Our group of technical colleges teaches soft robotics, and so far the students only watch films of it. We want a soft six-legged crawling robot for them to drive and repair, built by our own central workshop.

1. We need 50 a year. Aim for 450 euros each in parts and labour, with all tooling spread over the first year's robots.
2. It must stand in a locker space 200 x 200 mm and 140 mm high, and weigh no more than 160 g.
3. It should look like a soft animal, with no hinges or moving metal to be seen. One robot should carry at least four different leg shapes, all driven alike, so that a class can compare them.
4. Each leg must curl on command, turning its foot through at least 75 degrees.
5. It works on dry indoor floors, from smooth lino to rubber matting. It should crawl at 10 mm/s or more and turn 90 degrees either way within 30 s, steered by radio. It carries no payload.
6. The body must stay 25 mm clear of the floor when switched off.
7. Our battery rules allow one 3.7 V lithium cell. It must give 0.4 hours of crawling at an average of 2.4 W, and recharge within 2 hours from a 5 V USB-C supply with the robot standing.
8. A 5 N push on a foot must leave no lasting bend.
9. A hand switch must cut power to the legs whatever the software does. Loss of radio must also stop them.
10. Worn drive parts, or a single leg, must be replaceable with hand tools and without scrapping the rest.

The workshop does machining, welding, sheet metal, woodwork, plastics printing, rubber and resin casting, and electronics assembly. Outside firms supply mouldings, castings, gears, springs, circuit boards and catalogue parts.

---

**What six soft legs have to carry**

1. **Load cases.** In the crawl, three feet may carry everything: 0.16 kg x 9.81 / 3 = 0.52 N each. Measured along its leg's direction, the farthest foot is 64 mm beyond its root, so the root sees 0.52 x 64 = 33 N mm. The other cases are a full curl with the foot free, a stalled drive, and a 5 N finger on a foot.

2. **One cord and one servo per leg.** Air-driven legs need a pump and six valves. At about 40 g and 10 g each, that is 100 g of the 160. Jointed legs with two servos each need twelve 5 g servos, 60 g, and show their hinges. Twelve cases in a ring would also reach 39 mm from the axis. Six servos weigh 30 g, and each winds a cord that curls its leg. The leg springs back by itself.

**Making a soft leg stand up**

3. **Silicone round a flat spring.** The legs are 50 Shore A silicone. Alone, they would sag by an estimated 25 mm, which leaves only 16 of the hub's 41 mm above the floor. Each therefore holds a strip of 17-7 PH spring steel, 0.2 mm thick and 4 mm wide. It bends easily in the curl, but is (4/0.2)² = 400 times stiffer sideways. A round wire would let the leg fold sideways.

4. **Strip thickness and steel.** The shortest leg has 61 mm of free strip. Bent evenly through 90 degrees, its radius is 39 mm and its strain 0.1/39 = 0.26%. Uneven bending may raise this to an estimated 0.35%, and a 5 N push on a foot gives an estimated 0.5 to 0.7%. 301 steel yields at 0.5%, so the push could leave a small set. Hardened 17-7 PH is about as stiff, and yields at about 1,590 / 204,000 = 0.78%. A 0.3 mm strip would be 1.5³ = 3.4 times as stiff, and a full curl already asks more than the servo's steady pull.

5. **Five shapes, one root.** All legs share a 13 mm root, a keyed plug and one screw. Two rear legs share a shape, which saves a mould and still gives five to compare.

6. **A cord that can be replaced.** The 0.5 mm braided polyethylene cord runs in an open steel coil, which shortens with the silicone. A thin PTFE sleeve keeps silicone out of the coil. The cord's knot sits on a button near the foot, and a 1.8 mm passage to the foot's tip lets a worn cord out and a new one in.

**Getting enough pull from a 5 g servo**

7. **Drum size.** A full curl takes 6 mm of cord. On a 4.5 mm drum the cord winds at 2.5 mm radius, so this is 137 of the servo's 180 degrees. A 3 mm drum would need 196. A 9 mm drum would give only 36 / 4.75 = 7.6 N steadily, and the hardest worked leg needs an estimated 11 N (rms). The chosen drum gives 36 / 2.5 = 14.4 N, and 120 / 2.5 = 48 N at stall.

8. **Each leg's axis.** Over 450 degrees of bends at a friction of 0.1, 46% of the pull arrives. The cord lies 3.5 mm under the strip at the root. Steadily it gives 14.4 x 0.46 x 3.5 = 23 N mm, and the spring of strip and silicone bears the rest of the 33. In a 25 N peak it gives 40 N mm. A full curl needs an estimated 23 to 35 N, above the steady rating, so the controller holds it for two seconds at most.

9. **Bearings and structure.** The cord leaves the drum between the servo's bearing and an MR84 ball bearing above it. That one takes about 60% of a stall, 29 N, against 140 N static. A close-wound steel tube carries the cord's thrust back to a lug beside the spool, so the pull closes within the servo deck and doesn't load the hub. The cord breaks at 300 N.

10. **Slack cord.** The guard's bore is 8.03 mm and the spool's flanges are 7.4 mm. The gap of 0.3 mm is less than the cord's thickness, so slack stays on the drum. The cord's knot lies on the upper flange, over a slot that is open at the rim. A closed hole would hold the knot captive, and changing one leg or servo could cost all six cords. In the guard the same gap keeps the cord in its slot, which never turns as far as the guard's threading slot.

**Packing the body**

11. **Stack.** Six servos stand in a ring, with 1.2 mm of deck between the inner corners of their pockets. The spools' guards above them still reach 29.6 mm from the axis 26 mm above the dome's rim, and an egg shape that clears them is 80 mm across. The cell could lie in the hub, but its half diagonal is 18.7 mm, while the leg sockets reach in to 13 mm from the axis and the guide tubes rise above them. It goes above the deck, between the spools, with the control board over it.

12. **Shells.** An injection tool at about 5,000 euros would add 100 euros to each of the first 50 robots, for one piece. Hub, dome and deck are therefore printed in resin. The dome leans 7 mm at its crown and has two dimples, for the animal look. It turns 12 degrees onto the hub, where three lugs hold it and one screw keeps it from turning back.

13. **Power and stop.** The cell holds 3.7 x 0.3 = 1.11 Wh. Six stalled servos take 6 x 0.35 = 2.1 A at 5 V, an estimated 3.9 to 4.6 A from the cell, whose protection trips at 6 A. The slide switch in the hub's floor holds the main transistor on. Off, or with its harness broken, the legs are dead. The controller also cuts the servos on a stall, loss of radio, a flat cell, or a cell over 45 °C.

14. **Leads.** Servos enter the deck from below, so their leads pass no pocket. They rise through notches in its rim to keyed sockets. The USB-C socket faces out between two legs, so the robot can stand while it charges.

**Making**

- Hub and dome: tough resin, printed and painted. The dome is printed rim down and its rim sanded flat.
- Legs: cast cold round their skeletons in split moulds, five moulds in all.
- Strips: laser cut from cold-rolled 17-7 PH sheet, rolled to shape, then hardened by a spring maker for an hour at 480 °C (condition CH900). Sideways curves are in the flat outline, so no strip is bent edgewise.
- Root inserts and anchor buttons: printed resin.
- Servo deck: printed resin, flat side down, guards reamed for the bearings. The pockets' roofs slope, so no support has to be cut out.
- Spools: turned acetal with a broached spline and a milled slot for the cord.
- Barrel adjusters: turned aluminium.
- Cell tray: printed PETG. Foam pad: cut from sheet.
- Control and charge boards: FR4.
- Bought: servos, bearings, coils, tubes, cord, cell, threaded inserts, nuts, connectors, switch and screws.

**Assembly and service**

1. Set strip and coil in root insert and button with epoxy, and cast the leg round them.
2. Fit charge board and USB-C socket in the hub, then the six legs, each with a screw from inside.
3. Glue the guide tubes into the root inserts and plug in the lower leads.
4. Fit adjusters and servos to the deck on the bench. Lower it onto the hub, feeding the tubes up through it, and fasten it with three screws.
5. Press the bearings onto the spools. Thread the cords from the feet, knot their ends, slip them into the spools' slots and wind them. Lower the spools into their guards and screw them to the servos.
6. Fit tray, cell and control board, and plug in the leads.
7. Tension each cord with its adjuster, lock the nut and fit the dome.

For a cord, the dome, control board and spool come off, since the board's edge overhangs the spools' bearings by 0.4 mm. For a leg or a servo, all the spools come off, since their cords run through the deck, and the knots slide out of the spools' slots. The adjusters are screwed out of the deck and stay on their cords: the 1.6 mm knots pass through the M3 inserts, and the 5.5 mm nuts through the deck's 6 mm holes. The deck then lifts off with its servos and cell. Only a changed leg's own cord is cut, but all six have to be wound and tensioned again.

**Check against the brief**

| Need | Verdict |
|---|---|
| 450 euros | Not costed. Served by printed shells, hobby servos, one servo per leg and a shared rear mould. The strips' hardening adds cost. Parts, labour and a fiftieth of all tooling, the five moulds included, have to be added up before release |
| 200 x 200 x 140 mm | Met: 164 x 150 x 117 mm |
| 160 g | To be tested: estimated at 125 g, and up to 144 g with every small part counted |
| Soft look, four leg shapes | Met: five shapes. The dome's screw and the USB-C socket's two screws show |
| 75 degrees of curl | To be tested: designed for 90 |
| 10 mm/s | To be tested: estimated 29 to 34 mm per 2 s cycle, on floors of friction 0.3 to 1.1 |
| 90 degrees in 30 s | To be tested: estimated at about 17 degrees per 2 s cycle, so about 11 s. Radio steering isn't shown: the control board has the radio, but its software and a handset are still to be designed |
| 25 mm clearance, off | To be tested: 41 mm, less 1.5 for the switch lever and an estimated 7 of sag, leaves 32.5 |
| 0.4 h at 2.4 W, one 3.7 V cell | To be tested: 1.11 / 2.4 = 0.46 h if all the charge could be used. The need takes 86% of it; a cell that gives less must make way for a larger one |
| 2 h recharge, standing | To be tested: 300 mA into 300 mAh takes an hour plus the final taper |
| 5 N on a foot | To be tested: estimated strain of 0.5 to 0.7%, against yield at 0.78%, which leaves little to spare. The worst direction of push has to be worked out for each leg, and a strip that would set made wider |
| Switch and loss of radio | To be tested: the circuit has a cut-off for both, but the software that acts on loss of radio is still to be designed |
| Repair | Missed for guide tubes and coils: they are glued or cast into the leg, so a worn one scraps it. The tubes need a seat without glue and the coils a way out, or the colleges must be asked whether a leg may go with them. All else is done with hand tools, and changing one leg or servo spares the other legs' cords |

Known trade-offs: over half of the pull can be lost to friction. Neighbouring feet can meet, so the controller limits their joint curl. The robot may rock on very grippy floors when its gait changes. That stays open, since rubber matting is among its floors: the controller must ease from one gait into the next, and this has to be tried on matting. The USB-C socket, switch and lamp openings are unsealed, so it is for dry floors only.

design.py (build123d, millimetres) builds the pieces and their assembly, and ends with product, the parts list, where each made piece names the folder of its shop programs. Its other words: bodies: what moves as one, the first standing still; joins: how the copies of a body hold; joints: a tree, each at 0 in the pose drawn; holds_by: the pair that keeps a setting, or hand, or load; lifted: off the floor for this move; flexible: thin and springy; couples: gears, screws, belts and cables; followers: pushed along until they touch; cables: drawn only; order: each copy with the way it comes from, and how far; show: about six seconds of the product at work; flexes: a piece that bends as the hinge; bends: pressed aside as the other moves; in_place: wound, tied or threaded where it sits; limbs: a latch, tab or flap that bends as part of its piece; yearly: how many are made in a year; spec: the ratings, loads, sizes and flows of such a product; turn: leaves its place by turning; drives: what moves each axis; balances: it walks, flies, swims or balances. Part 1 of 2:

FILE: design.py
"""Soft six-legged crawler: six silicone legs, each curled by one tendon and one servo under the dome."""
import functools
import math
from bisect import bisect
from itertools import accumulate

from build123d import *


ON_BASE = (Align.CENTER, Align.CENTER, Align.MIN)
HANGING = (Align.CENTER, Align.CENTER, Align.MAX)
UP = [0, 0, 1]
LEAD_IN = 0.3
WALL, THIN_WALL = 1.2, 1  # the hub's bowl and the sleeves round the legs' roots are thin; its lip and the sockets' backs are not

# Screws: thread-forming pan heads, and the holes for them
SCREW_D, SCREW_L, SCREW_PILOT, SCREW_CLEAR, BOSS_D = 2, 6, 1.6, 2.2, 4.4
SMALL_D, SMALL_L, SMALL_PILOT, SMALL_CLEAR, SMALL_BOSS_D = 1.7, 5, 1.35, 1.9, 4.2
SPOOL_SCREW_D, SPOOL_SCREW_L, SPOOL_SCREW_HOLE = 2, 10, 4
PEG_D, PEG_HOLE, PEG_POST_D = 2, 2.5, 3.8

# Dome: rows of height above the rim, lean of the centre along x, radius
DOME_ROWS = [(0, 0, 35), (4, 0, 38.5), (9, 0, 40), (16, 0, 38), (24, 1, 34), (32, 2.5, 29),
             (40, 4.5, 23), (46, 6, 16.5), (50, 7, 8.5), (51, 7, 3.5), (51.2, 7, 0.5)]
DOME_SECTIONS = 26
DOME_WALL = 0.8
BEAD_R, BEAD_H, BEAD_SLOPE = 33.6, 1.5, 5  # the bead inside the rim, which fits over the hub's lip
# A bayonet holds the dome: angle and width of each lug; the wide one clocks it. One screw at the back keeps it from turning
BAYONET_LUGS, BAYONET_R, BAYONET_TURN, BAYONET_PLAY = ((39, 5), (159, 5), (279, 7)), 32.4, 12, 0.35
RAMP_L, RAMP_H, LUG_NOSE = 2.5, 0.7, 0.5  # a ramp at the mouth of each slot, and the chamfer on a lug's leading edge
DOME_SCREW_ANGLE, DOME_SCREW_Z, DOME_SEAT_R, DOME_SEAT_D = 104, 2.4, 35, 3.6
# Two dimples, one above the other: place, the way the skin faces there, length, width, turn from level
DIMPLES = [((8.3, -15.2, 46.7), (0.1, -0.55, 0.85), 6.5, 2, 10), ((8.3, -28.5, 31.9), (0.15, -0.85, 0.55), 5, 2.4, 80)]
DIMPLE_DEPTH = 0.3

# Hub: heights above its floor
CLEARANCE = 41  # floor of the hub above the ground
FLOOR_R = 9
BAND_R, BAND_Z0, BAND_Z1, BAND_ROUND = 25.5, 11, 16, 2
RIM_Z = 25
LIP_PLAY, LIP_H = 0.2, 4.6
LIP_LOW, LIP_DIPS = 1.8, ((13, 47), (72, 27))  # between slots and posts the lip is low: from so far past each lug, over this arc
USB_ANGLE, USB_Z, USB_PAD_R, USB_PAD, LAMP_D = 60, 17.5, 30, (19, 6), 2  # the charging socket faces back, between two legs

# Leg roots: x of a root's frame runs out along the leg
LEG_ANGLES = (30, 90, 150, 210, 270, 330)
ROOT_R, ROOT_Z, ROOT_PITCH, ROOT_D = 23, 9, 25, 13
ROOT_BACK = 3  # the leg's back face lies this far behind the root's centre
SOCKET_PLAY, SOCKET_MOUTH, SOCKET_FLOOR = 0.1, 1.5, 1.6
PLUG_L, PLUG_R, PLUG_NOSE_R, PLUG_PLAY = 3.5, 2.2, 1.6, 0.2
BLADE_L, WING_SPAN, WING_T, WING_L, PORE_D = 4, 10, 1.4, 4.4, 1.4

# Legs: rows of x, y, z and diameter from the root on; the foot's x, y and diameter (it stands on the ground);
# where backbone and liner bend and where they end, in mm along the leg, the bend that the knee comes after, and the bends at a waist
LEGS = {
    "rear": dict(rows=[(12, 2, 4.5, 11.5), (21, 5.5, 10.5, 10.5), (33, 5.5, 12.5, 10.5), (43, 3.5, 9.5, 10.5), (52, -0.5, 0.5, 10.5), (58.5, -5.5, -10, 8.5)],
                 foot=(63.5, -10.5, 5.5), bends=(25, 35, 44, 52, 62), anchor=79, knee=2),
    "left rear": dict(rows=[(13, -3, 4.5, 11.5), (23, -8, 10, 10), (34, -11.5, 12, 9), (43.5, -12.5, 9.5, 9), (57, -11.5, 0.5, 9), (68, -10.5, -7.5, 9)],
                      foot=(77.5, -10, 8), bends=(27, 35, 43, 53), anchor=84, knee=3),
    "left front": dict(rows=[(16, -5.5, 1, 11.5), (27.5, -11.5, -1, 10), (41.5, -18, -6, 8), (56.5, -25, -11, 6)],
                       foot=(74, -31.5, 4.5), bends=(20, 32, 48), anchor=69, knee=2),
    "front": dict(rows=[(12, -2, -0.5, 10.5), (21, -2.5, -2, 8.5), (30, -5, -3.5, 8), (36.5, -3, -5.5, 8), (42.5, 5, -7.5, 8.5), (46.5, 13.5, -10.5, 11),
                        (49.5, 21.5, -13.5, 12), (55, 27.5, -17, 8.5)],
                  foot=(62, 33, 7.5), bends=(19, 32, 40, 49, 57), anchor=82, knee=2, waists=(19,)),
    "right front": dict(rows=[(14, -0.5, -1.5, 13), (25.5, 0, -4.5, 13.5), (38.5, 2.5, -7, 12.5), (49, 3.5, -10.5, 9), (58.5, 4.5, -14.5, 9.5)],
                        foot=(69, 5.5, 9.5), bends=(24, 36, 51), anchor=68, knee=2, waists=(51,)),
}
LEG_KINDS = ("rear", "rear", "left rear", "left front", "front", "right front")  # one for each of LEG_ANGLES
LEG_NECK, LEG_STEP = 4, 2.5  # straight length at the root; distance between sections

# Inside a leg. The backbone is a flat spring: it lets the leg curl, and keeps it from shortening, twisting and folding sideways
BACKBONE_T, BACKBONE_W, BACKBONE_ROOT_W, BACKBONE_END_W, BACKBONE_BEND_R = 0.2, 4, 3, 2, 10
BACKBONE_RISE, BACKBONE_SEAT, FIRST_BEND, SLOT_PLAY = 0.7, 4, 7.5, 0.08  # it lies above the leg's middle, for the tendon's leverage
TENDON_D, TENDON_BORE, TENDON_DROP = 0.5, 0.8, 3.5  # the drop is under the root's axis
# The liner is an open coil, which shortens with the silicone, in a shrunk-on PTFE sleeve. The sleeve keeps the silicone out of the coil,
# so the tendon runs on steel alone; in a full curl it folds 0.09 into the gaps, half way to the bore
COIL_WIRE, COIL_PITCH, SLEEVE_T = 0.2, 0.4, 0.025
LINER_PLAY, LINER_SEAT, LINER_BEND_R, LINER_COVER = 0.05, 6.5, 8, 1.8
WAIST_COVER = 0.5  # at a waist the liner lies so much nearer the backbone, so that the curl doesn't gather there
ANCHOR_D, ANCHOR_L, ANCHOR_SEAT, ANCHOR_DROP, ANCHOR_RUN, WEB_BORE = 3.8, 4.5, 3, 0.6, 6, 0.9
KNOT_D, KNOT_WAY_D = 1.6, 1.8  # the knot is drawn in through the foot's tip, and comes out the same way
TUBE_D, TUBE_SEAT_D, TUBE_SEAT, TUBE_BEND_R = 1.4, 1.5, 2.5, 6

# Servo, sub-micro size; the output is the 4 mm 15-tooth spline (1F)
SERVO_L, SERVO_W, SERVO_UP, SERVO_DOWN, SERVO_AXIS = 20, 8.4, 4.5, 12.5, 4.4
EAR_SPAN, EAR_W, EAR_T, EAR_PITCH = 27, 4.6, 1.2, 24
COLLAR_D, COLLAR_H, GEAR_COVER_D, SERVO_LEAD_Z = 7.6, 2.5, 4.4, 4
SPLINE_D, SPLINE_ROOT, SPLINE_TEETH, SPLINE_H, SPLINE_PLAY = 4, 3.6, 15, 3, 0.04
SERVO_VOLTS, SERVO_AMPS = 5, 0.35  # the current is at stall
SERVO_R = 24.6  # outputs from the robot's axis, half way between the legs
SERVO_ANGLES = tuple(a - 30 for a in LEG_ANGLES)

# Spool: the drum stands over the spline, the knot lies on the upper flange, and a journal above it runs in an outer bearing
SPOOL_D, SPOOL_FLANGE_D, SPOOL_SOCKET, SPOOL_FLANGE, SPOOL_GROOVE, KNOT_ROOM = 4.5, 7.4, 2.7, 0.8, 1.5, 1.7
SPOOL_EDGE, SPOOL_TIE_D, SPOOL_TIE_R, SPOOL_WRAP = 0.2, 0.7, 2.8, 450  # the wrap is in degrees, with the leg at rest
BEARING_BORE, BEARING_D, BEARING_W, INNER_RING_D = 4, 8, 2, 5.2  # ball bearing MR84
JOURNAL_PRESS, JOURNAL_PROUD, BEARING_PLAY = 0.03, 0.5, 0.03  # tight on the journal, sliding in the guard

# Guard: its one reamed bore seats the bearing, and closes the spool's groove to less than the tendon's thickness.
# The tendon drops through a slot as the wound spool goes in, and a sight hole shows the wrap
GUARD_WALL, GUARD_FOOT_WALL, GUARD_EDGE, THREADING_W, SIGHT_D = 1, 1.5, 0.3, 1.2, 2.5

# Barrel adjuster: a hollow M3 screw in which the guide tube ends. Screwed out, it tightens the tendon; a nut locks it against its insert
ADJUSTER_D, ADJUSTER_PITCH, ADJUSTER_TRAVEL, ADJUSTER_OUT, ADJUSTER_HOLD = 3, 0.5, 2, 1, 2  # the hold is what stays in the insert at full travel
ADJUSTER_HEAD_D, ADJUSTER_HEAD, ADJUSTER_SOCKET, RELIEF_D, RELIEF_W = 4.5, 1.5, 4.5, 2.35, 1.1
INSERT_D, INSERT_L, INSERT_PLAY, NUT_FLATS, NUT_H = 4, 3, 0.05, 5.5, 1.5

# Deck: the servos go in from below, so their leads pass no pocket; places are given in the frame of a leg's direction
EAR_Z, DECK_R, DECK_T, DECK_PAD, DECK_HOLE, POCKET_PLAY = 34.5, 31.2, 1.6, 2.4, 9, 0.2
DECK_FIX, DECK_CORE_R = (28.8, 7), 12
NOTCH_X, NOTCH_Y0, NOTCH_Y1 = 28.5, -6.5, 2.7
TUBE_HOLE_AT, TUBE_HOLE, TUBE_TURN = (22.8, 1.3), (6, 10.4), 8  # the tube turns down so far beyond the adjuster
TENDON_SWING, LUG_FACE, LUG_D, LUG_WEB = 12, 8, 6.4, 1.6  # the tendon leaves its drum swung outward; the lug's face lies so far along it
TRAY_POST_R = 15.5

# Cell 602030 and its tray
CELL_L, CELL_W, CELL_T, CELL_BOARD_L, CELL_WIRE = 31.5, 20, 6, 4.5, 0.85
CELL_VOLTS, CELL_AMPS = 3.7, 6  # its protection board trips at this current
CELL_PLAY, CELL_END_PLAY, CELL_LEAD_R = 0.5, 2, 2.8
PAD_L, PAD_W, PAD_T, PAD_ROUND = 24, 16, 1, 2
TRAY_Z, TRAY_T, TRAY_WALL, TRAY_WALL_H, TRAY_EAR_T, TRAY_POST_H = 44.6, 0.9, 1, 4.2, 1.5, 9.4
TRAY_WINDOW, TRAY_WINDOW_PITCH = (8, 11), 10.5

# Control board and charge board
BOARD_D, BOARD_T, BOARD_FIX = 42, 0.8, (6.3, 15.2)
SERVO_SOCKET_ANGLES, SOCKET_MOUTH_R, CELL_MOUTH_R = (45, 90, 135, 225, 270, 315), 19.8, 19.1
HARNESS_ANGLE = 270
CHARGE_D, CHARGE_Z, CHARGE_FIX, SWITCH_Y, CHARGE_SOCKET_Y, INLET_Y, LAMP_AT = 24, 7, 8.8, -3.2, -7.6, 1.2, (-3.6, 5)
USB_W, USB_T, USB_H, USB_TAIL, USB_OUT, USB_PLAY = 8.94, 3.26, 7, 2.5, 1.5, 0.2  # USB Type-C receptacle
USB_FLANGE, USB_FLANGE_T, USB_PITCH = (17.5, 5), 0.6, 14
SWITCH_L, SWITCH_W, SWITCH_H, SWITCH_PITCH, SWITCH_HOLE = 8.5, 3.7, 3.5, 2.5, 0.9
LEVER_L, LEVER_W, LEVER_H, SWITCH_TRAVEL = 2, 1.5, 5, 2
PLUG_GRIP = 0.06  # a plug's friction lock
SH_PITCH, SH_DEPTH, SH_H, SH_PLUG_H, PLUG_OUT, WIRE_D = 1, 4.25, 2.9, 1.9, 2, 0.6  # JST SH
LOCK_PITCH, LOCK_W, LOCK_DEPTH, LOCK_H, LOCK_PLUG_H = 2, 12, 6.6, 2, 1.4  # Molex Pico-Lock 2.0

# Worked out from the above
BACKBONE_MID_R = BACKBONE_BEND_R + BACKBONE_T / 2
LINER_D = TENDON_BORE + 2 * (COIL_WIRE + SLEEVE_T)
LINER_SEAT_D = LINER_D + 2 * LINER_PLAY
KNOT_Z = ANCHOR_L - ANCHOR_SEAT - WEB_BORE / 2 - LEAD_IN + KNOT_D / math.sqrt(2)
SERVO_MID = SERVO_AXIS - SERVO_L / 2
EAR_XS = (SERVO_MID - EAR_PITCH / 2, SERVO_MID + EAR_PITCH / 2)
DECK_Z = EAR_Z + EAR_T
SPLINE_TOP = SERVO_UP + COLLAR_H + SPLINE_H
SPOOL_Z = EAR_Z + SPLINE_TOP - SPOOL_SOCKET
GROOVE_Z = SPOOL_SOCKET + SPOOL_FLANGE
FLANGE_TOP = GROOVE_Z + SPOOL_GROOVE + SPOOL_FLANGE
BEARING_Z = FLANGE_TOP + KNOT_ROOM
SPOOL_H = BEARING_Z + BEARING_W + JOURNAL_PROUD
JOURNAL_D, GUARD_BORE = BEARING_BORE + JOURNAL_PRESS, BEARING_D + BEARING_PLAY
GUARD_H = SPOOL_Z + BEARING_Z + BEARING_W - DECK_Z
ADJUSTER_THREAD = ADJUSTER_HOLD + ADJUSTER_TRAVEL + NUT_H
ADJUSTER_L = ADJUSTER_THREAD + RELIEF_W + ADJUSTER_HEAD
TENDON_Z = SPOOL_Z + GROOVE_Z + SPOOL_GROOVE / 2
WIND_R = (SPOOL_D + TENDON_D) / 2
LEAVING_ANGLE = LEG_ANGLES[0] - SERVO_ANGLES[0] - TENDON_SWING
SPOOL_TIE_ANGLE = LEAVING_ANGLE - SPOOL_WRAP
SPOOL_AT = Vector(SERVO_R, 0).rotate(Axis.Z, SERVO_ANGLES[0] - LEG_ANGLES[0])
LUG = Pos(SPOOL_AT) * Rot(0, 0, -TENDON_SWING) * Pos(WIND_R, LUG_FACE, TENDON_Z) * Rot(0, 0, 90) * Plane.YZ.location  # z along the tendon, y up
ADJUSTER = LUG * Pos(0, 0, ADJUSTER_OUT - ADJUSTER_TRAVEL - ADJUSTER_HOLD)
PLUG_END = -ROOT_BACK - PLUG_L
SOCKET_BACK = PLUG_END - SOCKET_FLOOR
RIM_R = DOME_ROWS[0][2]
LIP_R = BEAD_R - LIP_PLAY
BOARD_Z = TRAY_Z + TRAY_POST_H
CELL_X = (CELL_PLAY - CELL_END_PLAY) / 2
ROOT = Pos(ROOT_R, 0, ROOT_Z) * Rot(0, ROOT_PITCH, 0)
ROOTS = [Rot(0, 0, a) * ROOT for a in LEG_ANGLES]
BOARD_SCREWS = [BOARD_FIX, (-BOARD_FIX[0], -BOARD_FIX[1])]
BOARD_PEGS = [(-x, y) for x, y in BOARD_SCREWS]
CHARGE_SCREWS = [(CHARGE_FIX, 0), (-CHARGE_FIX, 0)]
OUTWARD = Plane.YZ.location
DOME_SCREW = Rot(0, 0, DOME_SCREW_ANGLE) * Pos(DOME_SEAT_R, 0, DOME_SCREW_Z) * OUTWARD
USB_FACE = Rot(0, 0, USB_ANGLE) * Pos(USB_PAD_R, 0, USB_Z) * OUTWARD
USB_SCREWS = [Pos(side * USB_PITCH / 2, 0) for side in (1, -1)]


def around(angles, x, y=0, z=0):
    return [Rot(0, 0, a) * Pos(x, y, z) for a in angles]


TRAY_SCREWS, TRAY_PEGS = around(LEG_ANGLES[1::3], TRAY_POST_R), around(LEG_ANGLES[::3], TRAY_POST_R)
DECK_SCREWS, DECK_PEGS = around(LEG_ANGLES[::2], *DECK_FIX), around(LEG_ANGLES[1::2], *DECK_FIX)


def smooth(rows, run):
    """A smooth curve through the rows, as a function of the distance along them."""
    rates = [[(v - u) / (t - s) for u, v in zip(a, b)] for a, b, s, t in zip(rows, rows[1:], run, run[1:])]
    steps = [t - s for s, t in zip(run, run[1:])]
    inner = [[(p * k + q * h) / (h + k) for p, q in zip(a, b)] for a, b, h, k in zip(rates, rates[1:], steps, steps[1:])]
    slopes = [rates[0], *inner, rates[-1]]

    def row_at(s):
        i = min(max(bisect(run, s) - 1, 0), len(steps) - 1)
        t, h = (s - run[i]) / steps[i], steps[i]
        return [(1 + 2 * t) * (1 - t) ** 2 * a + t * (1 - t) ** 2 * h * p + t * t * (3 - 2 * t) * b + t * t * (t - 1) * h * q
                for a, b, p, q in zip(rows[i], rows[i + 1], slopes[i], slopes[i + 1])]

    return row_at


def distances(points):
    return [0, *accumulate(math.dist(a, b) for a, b in zip(points, points[1:]))]


def bore(d, depth, at):
    """Cuts a blind hole with a lead-in, down from each of the places."""
    with Locations(*at):
        CounterSinkHole(d / 2, d / 2 + LEAD_IN, depth, 90)


def peg(height, at):
    """Adds a locating peg with a lead-in on each of the places."""
    with Locations(*at):
        Cylinder(PEG_D / 2, height - LEAD_IN, align=ON_BASE)
        with Locations((0, 0, height - LEAD_IN)):
            Cone(PEG_D / 2, PEG_D / 2 - LEAD_IN, LEAD_IN, align=ON_BASE)


def lifted(places, z):
    return [Pos(0, 0, z) * (p if isinstance(p, Location) else Pos(*p)) for p in places]


# ---------------------------------------------------------------- Dome and hub

def dome_body(wall):
    """The dome's outside, or the room that lies a wall's thickness inside it."""
    run = distances([(z, r) for z, _, r in DOME_ROWS])
    row_at = smooth(DOME_ROWS, run)
    with BuildPart(mode=Mode.PRIVATE) as body:
        for i in range(DOME_SECTIONS):
            s = run[-1] * i / (DOME_SECTIONS - 1)
            (z, x, r), (z_on, _, r_on) = row_at(s), row_at(s + 0.01)
            inward = Vector(z - z_on, r_on - r).normalized() * wall
            with BuildSketch(Plane.XY.offset(z + inward.Y)):
                with Locations((x, 0)):
                    Circle(max(r + inward.X, DOME_ROWS[-1][2]))
        loft()
    return body.part


def make_dome():
    outside, room = dome_body(0), dome_body(DOME_WALL)
    reach = RIM_R + 10
    with BuildPart() as bead:
        with BuildSketch(Plane.XZ):
            Polygon((BEAD_R + LEAD_IN, -1), (reach, -1), (reach, BEAD_H + (reach - BEAD_R) * math.tan(math.radians(BEAD_SLOPE))),
                    (BEAD_R, BEAD_H), (BEAD_R, LEAD_IN), (BEAD_R + LEAD_IN, 0), align=None)
        revolve(axis=Axis.Z)
    with BuildPart() as boss:
        with Locations(DOME_SCREW):
            Cylinder(DOME_SEAT_D / 2 + DOME_WALL, 12)
        Cylinder(BEAD_R, 20, mode=Mode.SUBTRACT)
    dimples = [(Plane(at, x_dir=Vector(UP).cross(Vector(facing)), z_dir=facing), *sizes) for at, facing, *sizes in DIMPLES]
    with BuildPart() as backing:  # keeps the wall's thickness behind the dimples
        for skin, length, width, turn in dimples:
            with BuildSketch(skin):
                Ellipse(length / 2 + DOME_WALL, width / 2 + DOME_WALL, rotation=turn)
            extrude(amount=-2 * DOME_WALL)
    with BuildPart() as lugs:
        for angle, width in BAYONET_LUGS:
            span = math.degrees(width / BEAD_R)
            with BuildSketch(Plane.XZ.rotated((0, 0, angle - span / 2))):
                Polygon((BAYONET_R, LEAD_IN), (BEAD_R + 0.5, LEAD_IN), (BEAD_R + 0.5, BEAD_H), (BAYONET_R, BEAD_H), align=None)
            lug = revolve(axis=Axis.Z, revolution_arc=span)
            chamfer(lug.edges().group_by(Axis.Z)[-1].sort_by(Axis.Y.located(Rot(0, 0, angle)))[-1], LUG_NOSE)
    with BuildPart() as dome:
        add(outside)
        add(room - bead.part - boss.part - backing.part, mode=Mode.SUBTRACT)
        Cylinder(BEAD_R - 0.5, 2 * BEAD_H, mode=Mode.SUBTRACT)
        with BuildSketch(Plane.XZ):
            Polygon((0, -1), (BEAD_R + LEAD_IN + 1, -1), (BEAD_R, LEAD_IN), (BEAD_R, BEAD_H + 0.5), (0, BEAD_H + 0.5), align=None)
        revolve(axis=Axis.Z, mode=Mode.SUBTRACT)
        add(lugs.part)
        with Locations(DOME_SCREW):
            Cylinder(DOME_SEAT_D / 2, 6, align=ON_BASE, mode=Mode.SUBTRACT)
            Hole(SMALL_CLEAR / 2, 3)
        for skin, length, width, turn in dimples:
            with BuildSketch(skin.offset(-DIMPLE_DEPTH)):
                Ellipse(length / 4, width / 8, rotation=turn)
            with BuildSketch(skin.offset(DIMPLE_DEPTH)):
                Ellipse(3 * length / 4, 7 * width / 8, rotation=turn)
            loft(ruled=True, mode=Mode.SUBTRACT)
    return dome.part


def plug_outline(more):
    """The keyed section of a root insert: round the screw, with a nose round the tendon."""
    big, small = PLUG_R + more, PLUG_NOSE_R + more
    sin = (big - small) / TENDON_DROP
    cos = math.sqrt(1 - sin * sin)
    with BuildSketch(mode=Mode.PRIVATE) as outline:
        with BuildLine():
            ThreePointArc((big * cos, -big * sin), (0, big), (-big * cos, -big * sin))
            Line((-big * cos, -big * sin), (-small * cos, -TENDON_DROP - small * sin))
            ThreePointArc((-small * cos, -TENDON_DROP - small * sin), (0, -TENDON_DROP - small), (small * cos, -TENDON_DROP - small * sin))
            Line((small * cos, -TENDON_DROP - small * sin), (big * cos, -big * sin))
        make_face()
    return outline.sketch


def hub_body(wall):
    """The hub's bowl, band and skirt, or the room that lies a wall's thickness inside them."""
    lip = [(LIP_R - WALL, RIM_Z - WALL), (LIP_R - WALL, RIM_Z + LIP_H + 1), (0, RIM_Z + LIP_H + 1)] if wall else [
        (RIM_R, RIM_Z), (LIP_R, RIM_Z), (LIP_R, RIM_Z + LIP_H - LEAD_IN), (LIP_R - LEAD_IN, RIM_Z + LIP_H), (0, RIM_Z + LIP_H)]
    corners = [(FLOOR_R - 0.3 * wall, wall), (BAND_R - wall, BAND_Z0 + 0.55 * wall), (BAND_R - wall, BAND_Z1 + 0.45 * wall)]
    with BuildPart(mode=Mode.PRIVATE) as body:
        with BuildSketch(Plane.XZ) as profile:
            Polygon((0, wall), *corners, *lip, align=None)
            fillet([v for v in profile.vertices() if any(math.dist((v.X, v.Y), c) < 0.01 for c in corners)], BAND_ROUND)
        revolve(axis=Axis.Z)
    return body.part


def make_hub():
    outside, room = hub_body(0), hub_body(THIN_WALL)
    socket_r = ROOT_D / 2 + SOCKET_PLAY
    with BuildPart() as collar:  # stands round a leg's root, under the bowl
        with BuildSketch(Plane.YZ.offset(-ROOT_BACK - WALL)):
            Circle(socket_r + THIN_WALL)
        extrude(amount=ROOT_BACK + WALL - SOCKET_MOUTH)
        chamfer(collar.edges().filter_by(GeomType.CIRCLE), 0.4)
    with BuildPart() as cup:  # closes a socket on the inside
        with BuildSketch(Plane.YZ.offset(-ROOT_BACK - WALL)):
            Circle(socket_r + THIN_WALL)
        extrude(amount=ROOT_D)
        with BuildSketch(Plane.YZ.offset(SOCKET_BACK)):
            add(plug_outline(PLUG_PLAY + THIN_WALL))
        extrude(amount=PLUG_L + 1)
    with BuildPart() as socket:
        with BuildSketch(Plane.YZ.offset(-ROOT_BACK)):
            Circle(socket_r)
        extrude(amount=ROOT_D - 4)
        with BuildSketch(Plane.YZ.offset(PLUG_END)):
            add(plug_outline(PLUG_PLAY))
        extrude(amount=PLUG_L + 1)
        with BuildSketch(Plane.YZ.offset(-ROOT_BACK - LEAD_IN)):
            add(plug_outline(PLUG_PLAY))
        with BuildSketch(Plane.YZ.offset(-ROOT_BACK + LEAD_IN)):
            add(plug_outline(PLUG_PLAY + 2 * LEAD_IN))
        loft(ruled=True)
        with BuildSketch(Plane.YZ.offset(SOCKET_BACK - 1)):
            Circle(SCREW_CLEAR / 2)
            with Locations((0, -TENDON_DROP)):
                Circle(TUBE_D / 2 + 0.35)
        extrude(amount=SOCKET_FLOOR + 2)
    with BuildPart() as posts:  # for the deck and the charge board
        with Locations(*DECK_SCREWS):
            Cylinder(BOSS_D / 2, DECK_Z, align=ON_BASE)
        with Locations(*DECK_PEGS):
            Cylinder(PEG_POST_D / 2, DECK_Z, align=ON_BASE)
        with Locations(*CHARGE_SCREWS):
            Cylinder(SMALL_BOSS_D / 2, CHARGE_Z, align=ON_BASE)
    with BuildPart() as webs:  # tie the deck's posts to the lip, and take the dome's screw
        with Locations(*[Rot(0, 0, math.degrees(math.atan2(*DECK_FIX[::-1]))) * place for place in around(LEG_ANGLES, LIP_R - WALL)]):
            Box(4, 2 * WALL, RIM_Z + LIP_H, align=ON_BASE)
        with Locations(Pos(0, 0, RIM_Z) * DOME_SCREW):
            Cylinder(SMALL_BOSS_D / 2, SMALL_L + 1, align=HANGING)
    with BuildPart() as pad:  # a flat seat for the charging socket
        with BuildSketch(USB_FACE):
            RectangleRounded(*USB_PAD, 2.5)
        extrude(amount=BAND_R - WALL - 1 - USB_PAD_R)
    with BuildPart() as hub:
        add(outside)
        add([root * collar.part for root in ROOTS])
        add(room - [root * cup.part for root in ROOTS] - posts.part - webs.part, mode=Mode.SUBTRACT)
        add(pad.part)
        add([root * socket.part for root in ROOTS], mode=Mode.SUBTRACT)
        add(split(posts.part, Plane.XY.offset(RIM_Z + 1), mode=Mode.PRIVATE))
        bore(SCREW_PILOT, SCREW_L, lifted(DECK_SCREWS, DECK_Z))
        peg(DECK_T + 0.4, lifted(DECK_PEGS, DECK_Z))
        bore(SMALL_PILOT, SMALL_L, lifted(CHARGE_SCREWS, CHARGE_Z))
        with BuildSketch():  # switch lever and charging lamp
            with Locations((0, SWITCH_Y)):
                RectangleRounded(LEVER_L + SWITCH_TRAVEL + 1, LEVER_W + 1, 0.5)
            with Locations(LAMP_AT):
                Circle(LAMP_D / 2)
        extrude(amount=WALL + 1, mode=Mode.SUBTRACT)
        with BuildSketch(USB_FACE):
            RectangleRounded(USB_W + 2 * USB_PLAY, USB_T + 2 * USB_PLAY, 1.5)
        extrude(amount=-USB_H, mode=Mode.SUBTRACT)
        bore(SMALL_PILOT, SMALL_L, [USB_FACE * place for place in USB_SCREWS])
        with Locations(Pos(0, 0, RIM_Z) * DOME_SCREW):  # a pad, on which the screw draws the dome's boss
            with Locations((0, 0, BEAD_R - DOME_SEAT_R - 0.05)):
                Cylinder(DOME_SEAT_D / 2, WALL, align=HANGING)
            Hole(SMALL_PILOT / 2, SMALL_L + 0.6)
        for angle, width in BAYONET_LUGS:  # each lug drops into the lip, and turns under it up to the slot's end
            span = math.degrees((width + 2 * LIP_PLAY) / BEAD_R)
            for height, arc in ((LIP_H + 1, span), (BEAD_H + BAYONET_PLAY, span + BAYONET_TURN)):
                with BuildSketch(Plane.XZ.rotated((0, 0, angle - BAYONET_TURN - span / 2))):
                    with Locations((LIP_R - WALL - 0.1, RIM_Z)):
                        Rectangle(WALL + LIP_PLAY, height, align=Align.MIN)
                revolve(axis=Axis.Z, revolution_arc=arc, mode=Mode.SUBTRACT)
            with BuildSketch(around([angle - BAYONET_TURN + span / 2], LIP_R - WALL / 2, 0, RIM_Z + BEAD_H + BAYONET_PLAY)[0] * OUTWARD):
                Polygon((-LEAD_IN, 0), (RAMP_L, 0), (-LEAD_IN, RAMP_H * (1 + LEAD_IN / RAMP_L)), align=None)
            extrude(amount=WALL, both=True, mode=Mode.SUBTRACT)
            for past, arc in LIP_DIPS:
                with BuildSketch(Plane.XZ.rotated((0, 0, angle + past))):
                    with Locations((LIP_R - WALL - 0.1, RIM_Z + LIP_LOW)):
                        Rectangle(WALL + LIP_PLAY, LIP_H, align=Align.MIN)
                revolve(axis=Axis.Z, revolution_arc=arc, mode=Mode.SUBTRACT)
    return hub.part


# ---------------------------------------------------------------- Legs

@functools.cache
def spine(kind):
    """A leg's length, and a function that gives the plane and the diameter of its section anywhere along it."""
    x, y, d = LEGS[kind]["foot"]
    pitch = math.radians(ROOT_PITCH)
    z = (d / 2 - CLEARANCE - ROOT_Z + x * math.sin(pitch)) / math.cos(pitch)
    rows = [(0, 0, 0, ROOT_D), (LEG_NECK, 0, 0, ROOT_D - 0.2), *LEGS[kind]["rows"], (x, y, z, d)]
    run = distances([row[:3] for row in rows])
    row_at = smooth(rows, run)

    def section(s):
        *at, diameter = row_at(s)
        reach = min(LEG_STEP, s + 0.01, run[-1] - s + 0.01)
        ahead = Vector(row_at(s + reach)[:3]) - Vector(row_at(s - reach)[:3])
        return Plane(at, x_dir=ahead.cross(Vector(0, 1, 0)), z_dir=ahead), diameter

    return run[-1], section


@functools.cache
def leg_skin(kind):
    length, section = spine(kind)
    count = round(length / LEG_STEP)
    (root, _), (foot, foot_d) = section(0), section(length)
    with BuildPart(mode=Mode.PRIVATE) as skin:
        for back in (ROOT_BACK, ROOT_BACK / 2):  # the root is a slice of a ball
            with BuildSketch(root.offset(-back)):
                Circle(math.sqrt(ROOT_D ** 2 / 4 - back ** 2))
        for i in range(count + 1):
            plane, diameter = section(length * i / count)
            with BuildSketch(plane):
                Circle(diameter / 2)
        for angle in map(math.radians, (25, 48, 68, 85)):  # the round foot
            with BuildSketch(foot.offset(foot_d / 2 * math.sin(angle))):
                Circle(foot_d / 2 * math.cos(angle))
        loft()
    return skin.part


@functools.cache
def anchor_place(kind):
    """The anchor button lies in the leg's middle and points to the foot: z runs that way, x is up."""
    length, section = spine(kind)
    at = section(LEGS[kind]["anchor"])[0].origin
    ahead = section(length)[0].origin - at
    return Plane(at, x_dir=ahead.cross(Vector(0, 1, 0)), z_dir=ahead).location


def corners_along(kind, seat, at_root, at_bend, at_anchor):
    """A run from a seat in the root insert to the anchor button. It lies so far over the leg's middle at the root,
    at a bend (by its place and the leg's diameter there) and at the anchor."""
    sections = [(s, *spine(kind)[1](s)) for s in LEGS[kind]["bends"]]
    return [Vector(BLADE_L - seat, 0, at_root), Vector(FIRST_BEND, 0, at_root), *[plane.origin + plane.x_dir * at_bend(s, d) for s, plane, d in sections],
            *[(anchor_place(kind) * Pos(at_anchor, 0, z)).position for z in (-ANCHOR_RUN, 0)]]


def backbone_corners(kind):
    return corners_along(kind, BACKBONE_SEAT, 0, lambda s, d: BACKBONE_RISE, BACKBONE_RISE)


def liner_corners(kind):
    waists = LEGS[kind].get("waists", ())
    return corners_along(kind, LINER_SEAT, -TENDON_DROP, lambda s, d: LINER_COVER + WAIST_COVER * (s in waists) + (LINER_D - d) / 2, -ANCHOR_DROP)


@functools.cache
def liner_path(kind, beyond=0):
    """From the seat in the root insert to the seat in the anchor button, or so far beyond it."""
    with BuildLine(mode=Mode.PRIVATE) as path:
        FilletPolyline(*liner_corners(kind)[:-1], (anchor_place(kind) * Pos(-ANCHOR_DROP, 0, beyond)).position, radius=LINER_BEND_R)
    return path.wire()


@functools.cache
def backbone_flat(kind):
    """The backbone laid flat, u along its side view and v across: its outline, and for each bend its u and its angle upward."""
    corners = backbone_corners(kind)
    steps = [b - a for a, b in zip(corners, corners[1:])]
    slopes = [math.atan2(step.Z, step.X) for step in steps]
    turns = [0, *(b - a for a, b in zip(slopes, slopes[1:])), 0]
    saved = [BACKBONE_MID_R * (math.tan(abs(t) / 2) - abs(t) / 2) for t in turns]
    us = [0, *accumulate(math.hypot(step.X, step.Z) - a - b for step, a, b in zip(steps, saved, saved[1:]))]
    middle = [Vector(u, corner.Y) for u, corner in zip(us, corners)]
    lefts = [(b - a).normalized().rotate(Axis.Z, 90) for a, b in zip(middle, middle[1:])]
    mitres = [(a + b) / (1 + a.dot(b)) for a, b in zip([lefts[0], *lefts], [*lefts, lefts[-1]])]
    widths = [BACKBONE_ROOT_W] * 2 + [BACKBONE_W] * len(LEGS[kind]["bends"]) + [BACKBONE_END_W] * 2
    left, right = ([p + mitre * (side * w / 2) for p, mitre, w in zip(middle, mitres, widths)] for side in (1, -1))
    return [*right, *left[::-1]], [(u, math.degrees(t)) for u, t in zip(us[1:-1], turns[1:-1])]


def insert_body():
    """The root insert without its bores."""
    with BuildPart(mode=Mode.PRIVATE) as body:
        with BuildSketch(Plane.YZ.offset(PLUG_END)):
            add(plug_outline(0))
        extrude(amount=BLADE_L - PLUG_END)
        chamfer(body.faces().sort_by(Axis.X)[0].edges(), LEAD_IN)
        with BuildSketch():  # two wings with pores, through which the silicone locks
            RectangleRounded(WING_L, WING_SPAN, 1)
            with GridLocations(0, (WING_SPAN + 2 * PLUG_R) / 2 - 0.4, 1, 2):
                Circle(PORE_D / 2, mode=Mode.SUBTRACT)
        extrude(amount=WING_T / 2, both=True)
    return body.part


def backbone_slot(width, depth, mouth):
    """Cuts the slot in which an end of the backbone is set with epoxy, with a lead-in; x of the mouth runs across the strip's thickness."""
    size = (BACKBONE_T + 2 * SLOT_PLAY, width + 2 * SLOT_PLAY)
    with Locations(mouth):
        Box(*size, depth, align=HANGING, mode=Mode.SUBTRACT)
        add(Solid.make_loft([Wire.make_rect(size[0] + 2 * more, size[1], Plane.XY.offset(more - 0.2)) for more in (0, 0.4)], ruled=True), mode=Mode.SUBTRACT)


def make_root_insert():
    with BuildPart() as insert:
        add(insert_body())
        back, front = Plane.YZ.offset(PLUG_END).reverse().location, Pos(BLADE_L, 0, 0) * Rot(0, 90, 0)
        nose = Pos(0, 0, -TENDON_DROP)
        bore(SCREW_PILOT, SCREW_L - 0.5, [back])
        with Locations(nose * back):
            Hole(WEB_BORE / 2)
            CounterSinkHole(TUBE_SEAT_D / 2, TUBE_SEAT_D / 2 + 0.2, TUBE_SEAT, 90)
        bore(LINER_SEAT_D, LINER_SEAT, [nose * front])
        backbone_slot(BACKBONE_ROOT_W, BACKBONE_SEAT, front)
    return insert.part


def anchor_body():
    """The anchor button without its bores."""
    with BuildPart(mode=Mode.PRIVATE) as body:
        with Locations((0, 0, -ANCHOR_SEAT)):
            Cylinder(ANCHOR_D / 2, ANCHOR_L, align=ON_BASE)
    return body.part


def make_anchor_button():
    mouth = Pos(0, 0, -ANCHOR_SEAT) * Rot(180, 0, 0)
    with BuildPart() as button:
        add(anchor_body())
        backbone_slot(BACKBONE_END_W, ANCHOR_SEAT, Pos(BACKBONE_RISE, 0, 0) * mouth)
        with Locations(Pos(-ANCHOR_DROP, 0, 0) * mouth):
            CounterSinkHole(LINER_SEAT_D / 2, LINER_SEAT_D / 2 + 0.15, ANCHOR_SEAT, 90)
        with Locations((-ANCHOR_DROP, 0, ANCHOR_L - ANCHOR_SEAT)):
            CounterSinkHole(WEB_BORE / 2, WEB_BORE / 2 + LEAD_IN, ANCHOR_L, 90)  # the knot's seat
    return button.part


@functools.cache
def backbone(kind):
    """A sheet bent to the leg's side view, and trimmed to the strip's outline."""
    corners, (outline, bends) = backbone_corners(kind), backbone_flat(kind)
    side_view = [(p.X, 0, p.Z) for p in (*corners[:-1], (anchor_place(kind) * Pos(BACKBONE_RISE, 0, 10)).position)]
    chord = Vector(side_view[-1]) - Vector(side_view[0])
    top_view = Plane((0, 0, 0), x_dir=chord, z_dir=chord.cross(Vector(0, 1, 0)))
    edge, stations = [], [u + share * BACKBONE_MID_R * math.radians(angle) for u, angle in bends if abs(angle) > 10 for share in (-0.5, -0.25, 0, 0.25, 0.5)]
    for a, b in zip(outline, [*outline[1:], outline[0]]):
        crossings = sorted((u - a.X) / (b.X - a.X) for u in stations if min(a.X, b.X) + 0.3 < u < max(a.X, b.X) - 0.3)
        edge += [a + (b - a) * t for t in (0, *crossings)]
    with BuildLine(mode=Mode.PRIVATE) as profile:
        FilletPolyline(*side_view, radius=BACKBONE_MID_R)
    path = profile.wire()
    with BuildPart(mode=Mode.PRIVATE) as strip:
        with BuildSketch(Plane.YZ.offset(corners[0].X)):
            Rectangle(100, BACKBONE_T)
        sweep(path=path)
        with BuildSketch(top_view):
            Polygon(*[((path @ (p.X / path.length)).dot(top_view.x_dir) + (0 if p.X else -1), p.Y) for p in edge], align=None)
        extrude(amount=50, both=True, mode=Mode.INTERSECT)
        with Locations(anchor_place(kind)):
            Box(10, 10, 5, align=ON_BASE, mode=Mode.SUBTRACT)
    return strip.part


def knee_axis(kind):
    """Square across the backbone, half way between two of its bends."""
    a, b = backbone_corners(kind)[LEGS[kind]["knee"] + 1:][:2]
    return Axis((a + b) / 2, (b - a).cross(Vector(0, 1, 0)).cross(b - a))


@functools.cache
def thigh_and_shin(kind, beyond=0):
    """The liner's path above the knee and below it."""
    # A liner is one coil and a tendon one line; each is drawn in two lengths, so that the lower goes with the shin
    path, knee_x = liner_path(kind, beyond), knee_axis(kind).position.X
    share = bisect([path.position_at(s, PositionMode.LENGTH).X for s in range(int(path.length))], knee_x) / path.length
    return path.trim(0, share), path.trim(share, 1)


def run_along(path, d, bore_d=0):
    """A line, or a tube with this bore."""
    with BuildPart(mode=Mode.PRIVATE) as run:
        with BuildSketch(Plane(path @ 0, z_dir=path % 0)):
            Circle(d / 2)
            if bore_d:
                Circle(bore_d / 2, mode=Mode.SUBTRACT)
        sweep(path=path)
    return run.part


def thigh_liner(kind):
    return run_along(thigh_and_shin(kind)[0], LINER_D, TENDON_BORE)


def shin_liner(kind):
    return run_along(thigh_and_shin(kind)[1], LINER_D, TENDON_BORE)


def tendon_end(kind):
    """The tendon from the knee to its knot, a double figure of eight with a short tail; the rest of it stands among the cables."""
    with BuildPart() as line:
        add(run_along(thigh_and_shin(kind, KNOT_Z + KNOT_D + 1)[1], TENDON_D))
        with Locations(anchor_place(kind) * Pos(-ANCHOR_DROP, 0, KNOT_Z)):
            Sphere(KNOT_D / 2)
    return line.part


def core_pin(kind, length):
    """It holds the anchor button in the mould, and leaves the knot's way to the foot's tip."""
    return anchor_place(kind) * Pos(-ANCHOR_DROP, 0, 0) * Solid.make_cylinder(KNOT_WAY_D / 2, length)


def foot_reach(kind):
    """From the anchor button to the foot's tip."""
    length, section = spine(kind)
    foot, diameter = section(length)
    return (foot.origin - anchor_place(kind).position).length + diameter / 2


@functools.cache
def leg_skeleton(kind, pin_out=1):
    """All that the silicone is cast round: root insert, backbone, liner, anchor button, and the core pin, which stands so far out of the foot."""
    with BuildPart(mode=Mode.PRIVATE) as skeleton:
        add([insert_body(), backbone(kind), run_along(liner_path(kind), LINER_D), anchor_place(kind) * anchor_body(), core_pin(kind, foot_reach(kind) + pin_out)])
    return skeleton.part


def leg(kind):
    skin, skeleton = leg_skin(kind), leg_skeleton(kind)
    with BuildPart() as silicone:
        add(skin)
        add(skeleton, mode=Mode.SUBTRACT)
    return silicone.part


def make_rear_leg():
    return leg("rear")


def make_left_rear_leg():
    return leg("left rear")


def make_left_front_leg():
    return leg("left front")


def make_front_leg():
    return leg("front")


def make_right_front_leg():
    return leg("right front")


def make_rear_backbone():
    return backbone("rear")


def make_left_rear_backbone():
    return backbone("left rear")


def make_left_front_backbone():
    return backbone("left front")


def make_front_backbone():
    return backbone("front")


def make_right_front_backbone():
    return backbone("right front")


def make_rear_thigh_liner():
    return thigh_liner("rear")


def make_left_rear_thigh_liner():
    return thigh_liner("left rear")


def make_left_front_thigh_liner():
    return thigh_liner("left front")


def make_front_thigh_liner():
    return thigh_liner("front")


def make_right_front_thigh_liner():
    return thigh_liner("right front")


def make_rear_shin_liner():
    return shin_liner("rear")


def make_left_rear_shin_liner():
    return shin_liner("left rear")


def make_left_front_shin_liner():
    return shin_liner("left front")


def make_front_shin_liner():
    return shin_liner("front")


def make_right_front_shin_liner():
    return shin_liner("right front")


def make_rear_tendon():
    return tendon_end("rear")


def make_left_rear_tendon():
    return tendon_end("left rear")


def make_left_front_tendon():
    return tendon_end("left front")


def make_front_tendon():
    return tendon_end("front")


def make_right_front_tendon():
    return tendon_end("right front")


# ---------------------------------------------------------------- Tendon drive

def guide_tube_corners():
    """From its seat in the root insert, round the inside of the hub and up through the deck to the adjuster; in the frame of a leg's direction."""
    seat, turn = ((ROOT * Pos(x, 0, -TENDON_DROP)).position for x in (PLUG_END + TUBE_SEAT, PLUG_END - TUBE_BEND_R - LEAD_IN))
    return [seat, turn, *[(ADJUSTER * Pos(0, 0, ADJUSTER_L + z)).position for z in (TUBE_TURN, -ADJUSTER_SOCKET)]]


@functools.cache
def guide_tube_path():
    with BuildLine(mode=Mode.PRIVATE) as path:
        FilletPolyline(*guide_tube_corners(), radius=TUBE_BEND_R)
    return path.wire()


def make_guide_tube():
    return run_along(guide_tube_path(), TUBE_D, TENDON_BORE)


def spline_outline(play):
    return [tuple(Vector((SPLINE_ROOT if i % 2 else SPLINE_D) / 2 + play, 0).rotate(Axis.Z, 180 * i / SPLINE_TEETH))[:2] for i in range(2 * SPLINE_TEETH)]


def make_spool():
    core, flange, journal, top = SPOOL_D / 2, SPOOL_FLANGE_D / 2, JOURNAL_D / 2, GROOVE_Z + SPOOL_GROOVE
    with BuildPart() as spool:
        with BuildSketch(Plane.XZ):
            Polygon((SPLINE_ROOT / 2 + LEAD_IN, 0), (flange, 0), (flange, GROOVE_Z), (core, GROOVE_Z), (core, top), (flange, top), (flange, FLANGE_TOP),
                    (core, FLANGE_TOP), (core, BEARING_Z), (journal, BEARING_Z), (journal, SPOOL_H - LEAD_IN), (journal - LEAD_IN / 2, SPOOL_H),
                    (SCREW_CLEAR / 2, SPOOL_H), (SCREW_CLEAR / 2, SPOOL_SOCKET), (SPLINE_ROOT / 2, SPOOL_SOCKET), (SPLINE_ROOT / 2, LEAD_IN), align=None)
        revolve(axis=Axis.Z)
        rims = spool.edges().filter_by(GeomType.CIRCLE).group_by(SortBy.RADIUS)[-1].sort_by(Axis.Z)
        chamfer([rims[0], rims[-1]], SPOOL_EDGE)
        with BuildSketch():  # the servo's 1F spline
            Polygon(*spline_outline(SPLINE_PLAY), align=None)
        extrude(amount=SPOOL_SOCKET, mode=Mode.SUBTRACT)
        with BuildSketch(*around([SPOOL_TIE_ANGLE], SPOOL_TIE_R + SPOOL_FLANGE_D / 4, 0, FLANGE_TOP)):  # the tendon's knot lies over this slot, and slides out at the rim
            SlotCenterToCenter(SPOOL_FLANGE_D / 2, SPOOL_TIE_D)
        extrude(amount=-SPOOL_FLANGE - SPOOL_GROOVE / 2, mode=Mode.SUBTRACT)
    return spool.part


def ring(outside, inside, height, align=ON_BASE):
    with BuildPart() as body:
        Cylinder(outside / 2, height, align=align)
        Hole(inside / 2)
    return body.part


def make_inner_ring():
    return ring(INNER_RING_D, BEARING_BORE, BEARING_W)


def make_outer_ring():
    """With the balls and their cage."""
    return ring(BEARING_D, INNER_RING_D + 0.06, BEARING_W)


def make_adjuster():
    """Its nose stands on z = 0. The head is knurled, and the guide tube is free to turn in the socket."""
    shank, relief, head, neck_z = ADJUSTER_D / 2, RELIEF_D / 2, ADJUSTER_HEAD_D / 2, ADJUSTER_THREAD + RELIEF_W
    with BuildPart() as adjuster:
        with BuildSketch(Plane.XZ):
            Polygon((0, 0), (shank - LEAD_IN, 0), (shank, LEAD_IN), (shank, ADJUSTER_THREAD), (relief, ADJUSTER_THREAD), (relief, neck_z),
                    (head, neck_z), (head, ADJUSTER_L), (0, ADJUSTER_L), align=None)
        revolve(axis=Axis.Z)
        bore(TUBE_SEAT_D, ADJUSTER_SOCKET, [Pos(0, 0, ADJUSTER_L)])
        bore(WEB_BORE, ADJUSTER_L, [Rot(180, 0, 0)])
    return adjuster.part


def make_threaded_insert():
    return ring(INSERT_D, ADJUSTER_D, INSERT_L, HANGING)


def make_lock_nut():
    with BuildPart() as nut:
        with BuildSketch():
            RegularPolygon(NUT_FLATS / 2, 6, major_radius=False)
        extrude(amount=NUT_H)
        Hole(ADJUSTER_D / 2)
    return nut.part


def make_servo_case():
    with BuildPart() as case:
        with BuildSketch(Plane.XY.offset(-SERVO_DOWN)):
            with Locations((SERVO_MID, 0)):
                RectangleRounded(SERVO_L, SERVO_W, 0.8)
        extrude(amount=SERVO_DOWN + SERVO_UP)
        with BuildSketch():
            with Locations((SERVO_MID, 0)):
                SlotOverall(EAR_SPAN, EAR_W)
            with Locations(*[(x, 0) for x in EAR_XS]):
                Circle(SMALL_CLEAR / 2, mode=Mode.SUBTRACT)
        extrude(amount=EAR_T)
        with BuildSketch(Plane.XY.offset(SERVO_UP)):
            Circle(COLLAR_D / 2)
            with Locations((-COLLAR_D / 2 - 0.6, 0)):
                Circle(GEAR_COVER_D / 2)
        extrude(amount=COLLAR_H)
        with Locations((0, 0, SERVO_UP + COLLAR_H)):
            Hole(SPLINE_D / 2 + 0.05, COLLAR_H)
        with Locations((SERVO_AXIS, 0, SERVO_LEAD_Z - SERVO_DOWN)):  # where the lead comes out
            Box(2, 3 * WIRE_D + 0.8, WIRE_D + 0.6, mode=Mode.SUBTRACT)
    return case.part


def make_servo_output():
    with BuildPart() as output:
        with Locations((0, 0, SERVO_UP + 0.05)):
            Cylinder(SPLINE_D / 2, COLLAR_H, align=ON_BASE)
        with BuildSketch(Plane.XY.offset(SPLINE_TOP)):
            Polygon(*spline_outline(0), align=None)
        extrude(amount=-SPLINE_H)
        with Locations((0, 0, SPLINE_TOP)):
            Hole(SPOOL_SCREW_D / 2, SPOOL_SCREW_HOLE)
    return output.part

def make_deck():
    pad_z, post_z, line_z = DECK_T + DECK_PAD, TRAY_Z - DECK_Z, TENDON_Z - DECK_Z
    guard_r, half = GUARD_BORE / 2, SERVO_W / 2 + POCKET_PLAY
    lugs = [place * LUG for place in around(LEG_ANGLES, 0, 0, -DECK_Z)]
    eaves, ridge = SERVO_UP - EAR_T + 0.7, SERVO_UP + COLLAR_H - EAR_T + 0.6
    ears = [place for x in EAR_XS for place in around(SERVO_ANGLES, SERVO_R + x)]
    with BuildPart() as pocket:  # its roof slopes, so that no support has to be cut out from under the guard
        with BuildSketch(Plane.YZ):
            Polygon((-half, 0), (half, 0), (half, eaves), (half + eaves - ridge, ridge), (ridge - eaves - half, ridge), (-half, eaves), align=None)
        extrude(amount=SERVO_L / 2 + POCKET_PLAY, both=True)
    with BuildPart() as guard:
        Cone(guard_r + GUARD_FOOT_WALL, guard_r + GUARD_WALL, GUARD_H, align=ON_BASE)
        chamfer(guard.edges().sort_by(Axis.Z)[-1], GUARD_EDGE)
    with BuildPart() as lug:  # takes the guide tube's thrust straight to the spool's bearing
        Cylinder(LUG_D / 2, LUG_FACE - 1, align=HANGING)
        with Locations((0, -line_z / 2)):
            Box(LUG_WEB, line_z, LUG_FACE - 1, align=HANGING)
        with Locations((WIND_R / 3, (GUARD_H - line_z) / 2, GUARD_WALL - INSERT_L)):  # a cheek closes the bearing's seat behind the threading slot
            Box(WIND_R + THREADING_W + 2 * GUARD_WALL, GUARD_H - line_z, guard_r, align=HANGING)
    with BuildPart() as deck:
        with BuildSketch():
            Circle(DECK_R)
            with Locations(*DECK_SCREWS, *DECK_PEGS):
                Circle(BOSS_D / 2 + 0.4)
            with Locations(*around(LEG_ANGLES, NOTCH_X + 4, (NOTCH_Y0 + NOTCH_Y1) / 2)):  # ways for the leads and the dome's lugs
                RectangleRounded(8, NOTCH_Y1 - NOTCH_Y0, 1.5, mode=Mode.SUBTRACT)
            with Locations(*around(LEG_ANGLES, *TUBE_HOLE_AT)):  # the guide tubes are fed up through these as the deck goes on
                SlotOverall(*TUBE_HOLE[::-1], rotation=90, mode=Mode.SUBTRACT)
            with Locations(*DECK_SCREWS, *DECK_PEGS):
                Circle(PEG_HOLE / 2, mode=Mode.SUBTRACT)
        extrude(amount=DECK_T)
        with Locations(*ears[len(SERVO_ANGLES):]):  # bosses over the servos' ears
            Cylinder(SMALL_BOSS_D / 2 - 0.1, pad_z, align=ON_BASE)
        Cylinder(DECK_CORE_R, pad_z, align=ON_BASE)  # carries the inner ears, and stiffens the necks between the pockets
        with Locations(*around(SERVO_ANGLES, SERVO_R)):
            add(guard.part)
        with Locations(*lugs):
            add(lug.part)
        with Locations(*around(SERVO_ANGLES, SERVO_R + SERVO_MID)):
            add(pocket.part, mode=Mode.SUBTRACT)
        bore(GUARD_BORE, GUARD_H - 1, around(SERVO_ANGLES, SERVO_R, 0, GUARD_H))
        Hole(DECK_HOLE / 2)
        bore(SMALL_PILOT, pad_z, [place * Rot(180, 0, 0) for place in ears])
        with Locations(*TRAY_SCREWS):
            Cylinder(SMALL_BOSS_D / 2, post_z, align=ON_BASE)
        bore(SMALL_PILOT, SMALL_L, lifted(TRAY_SCREWS, post_z))
        with Locations(*TRAY_PEGS):
            Cylinder(PEG_POST_D / 2, post_z, align=ON_BASE)
        peg(TRAY_T - 0.1, lifted(TRAY_PEGS, post_z))
        bore(INSERT_D + 2 * INSERT_PLAY, INSERT_L, lugs)
        with Locations(*lugs):
            Cylinder(ADJUSTER_D / 2 + POCKET_PLAY, LUG_FACE - 1, align=HANGING, mode=Mode.SUBTRACT)
            with Locations((0, (GUARD_H - line_z) / 2, -INSERT_L)):  # the threading slot
                Box(THREADING_W, GUARD_H - line_z, guard_r, align=HANGING, mode=Mode.SUBTRACT)
        with Locations(*[place * Rot(0, 0, -45) * OUTWARD for place in around(SERVO_ANGLES, SERVO_R, 0, line_z)]):
            Cylinder(SIGHT_D / 2, guard_r + GUARD_FOOT_WALL, align=ON_BASE, mode=Mode.SUBTRACT)
    return deck.part


def make_tray():
    room_l, room_w = CELL_L + CELL_PLAY + CELL_END_PLAY, CELL_W + 2 * CELL_PLAY
    post_r, wing_r = BOSS_D / 2, BOSS_D / 2 + 0.2
    with BuildPart() as tray:
        with BuildSketch():
            RectangleRounded(room_l + 2 * TRAY_WALL, room_w + 2 * TRAY_WALL, 1.5)
        extrude(amount=TRAY_WALL_H)
        with BuildSketch():  # a wing at each side, for the screws and the board's posts
            RectangleRounded(2 * (BOARD_FIX[0] + wing_r), 2 * (BOARD_FIX[1] + wing_r), wing_r)
        extrude(amount=TRAY_EAR_T)
        with BuildSketch(Plane.XY.offset(TRAY_T)):
            RectangleRounded(room_l, room_w, 0.6)
            with GridLocations(room_l, 0, 2, 1):  # ways for the cell's leads, and for lifting it out
                Rectangle(2 * TRAY_WALL + 1, LOCK_W - 3)
        extrude(amount=TRAY_WALL_H, mode=Mode.SUBTRACT)
        with BuildSketch():  # windows lighten the floor
            with GridLocations(TRAY_WINDOW_PITCH, 0, 3, 1):
                RectangleRounded(*TRAY_WINDOW, 1.5)
        extrude(amount=TRAY_T, mode=Mode.SUBTRACT)
        with Locations(*TRAY_SCREWS):
            Hole(SCREW_CLEAR / 2)
        with Locations(*TRAY_PEGS):
            Hole(PEG_HOLE / 2)
        with Locations(*BOARD_SCREWS):
            Cylinder(post_r, TRAY_POST_H, align=ON_BASE)
        bore(SCREW_PILOT, SCREW_L, lifted(BOARD_SCREWS, TRAY_POST_H))
        with Locations(*BOARD_PEGS):
            Cylinder(PEG_POST_D / 2, TRAY_POST_H, align=ON_BASE)
        peg(BOARD_T + 0.6, lifted(BOARD_PEGS, TRAY_POST_H))
    return tray.part


# ---------------------------------------------------------------- Electrics

def make_foam_pad():
    with BuildPart() as pad:
        with BuildSketch():
            RectangleRounded(PAD_L, PAD_W, PAD_ROUND)
        extrude(amount=PAD_T)
    return pad.part


def make_cell():
    with BuildPart() as cell:
        with Locations((-CELL_BOARD_L / 2, 0)):
            Box(CELL_L - CELL_BOARD_L, CELL_W, CELL_T, align=ON_BASE)
        fillet(cell.edges().filter_by(Axis.X), 0.3 * CELL_T)
        with Locations(((CELL_L - CELL_BOARD_L) / 2, 0, CELL_T / 2)):  # the protection board, under tape
            Box(CELL_BOARD_L, CELL_W - 1.5, 3.6)
    return cell.part


def make_control_board():
    with BuildPart() as board:
        Cylinder(BOARD_D / 2, BOARD_T, align=ON_BASE)
        with Locations(*BOARD_SCREWS, *BOARD_PEGS):
            Hole(PEG_HOLE / 2)
    return board.part


def make_charge_board():
    with BuildPart() as board:
        Cylinder(CHARGE_D / 2, BOARD_T, align=ON_BASE)
        with Locations(*CHARGE_SCREWS):
            Hole(SMALL_CLEAR / 2)
        with Locations((0, SWITCH_Y)):
            with GridLocations(SWITCH_PITCH, 0, 3, 1):
                Hole(SWITCH_HOLE / 2)
    return board.part


def socket(width, depth, height, plug_h):
    """A keyed board socket: its mouth is at the origin and faces +z; the rib of its plug runs in a slot at +y."""
    with BuildPart() as body:
        Box(width, height, depth, align=HANGING)
        Box(width - 1.2, plug_h, depth - 1.2, align=HANGING, mode=Mode.SUBTRACT)
        with Locations((0, plug_h / 2)):
            Box(1, 0.3, depth - 1.2, align=HANGING, mode=Mode.SUBTRACT)
    return body.part


def plug(width, depth, plug_h, ways, pitch, wire):
    with BuildPart() as body:
        Box(width - 1.2 + PLUG_GRIP, plug_h, depth - 1.2, align=HANGING)
        with Locations((0, plug_h / 2)):
            Box(0.9, 0.25, depth - 1.2, align=HANGING)
        Box(width, plug_h, PLUG_OUT, align=ON_BASE)
        with Locations((0, 0, PLUG_OUT)):
            with GridLocations(pitch, 0, ways, 1):
                Hole(wire / 2 + 0.05, PLUG_OUT - 0.5)
    return body.part


def make_servo_socket():
    return socket(3 * SH_PITCH + 2, SH_DEPTH, SH_H, SH_PLUG_H)


def make_servo_plug():
    return plug(3 * SH_PITCH + 2, SH_DEPTH, SH_PLUG_H, 3, SH_PITCH, WIRE_D)


def make_harness_socket():
    return socket(4 * SH_PITCH + 2, SH_DEPTH, SH_H, SH_PLUG_H)


def make_harness_plug():
    return plug(4 * SH_PITCH + 2, SH_DEPTH, SH_PLUG_H, 4, SH_PITCH, WIRE_D)


def make_cell_socket():
    return socket(LOCK_W, LOCK_DEPTH, LOCK_H, LOCK_PLUG_H)


def make_cell_plug():
    return plug(LOCK_W, LOCK_DEPTH, LOCK_PLUG_H, 4, LOCK_PITCH, CELL_WIRE)
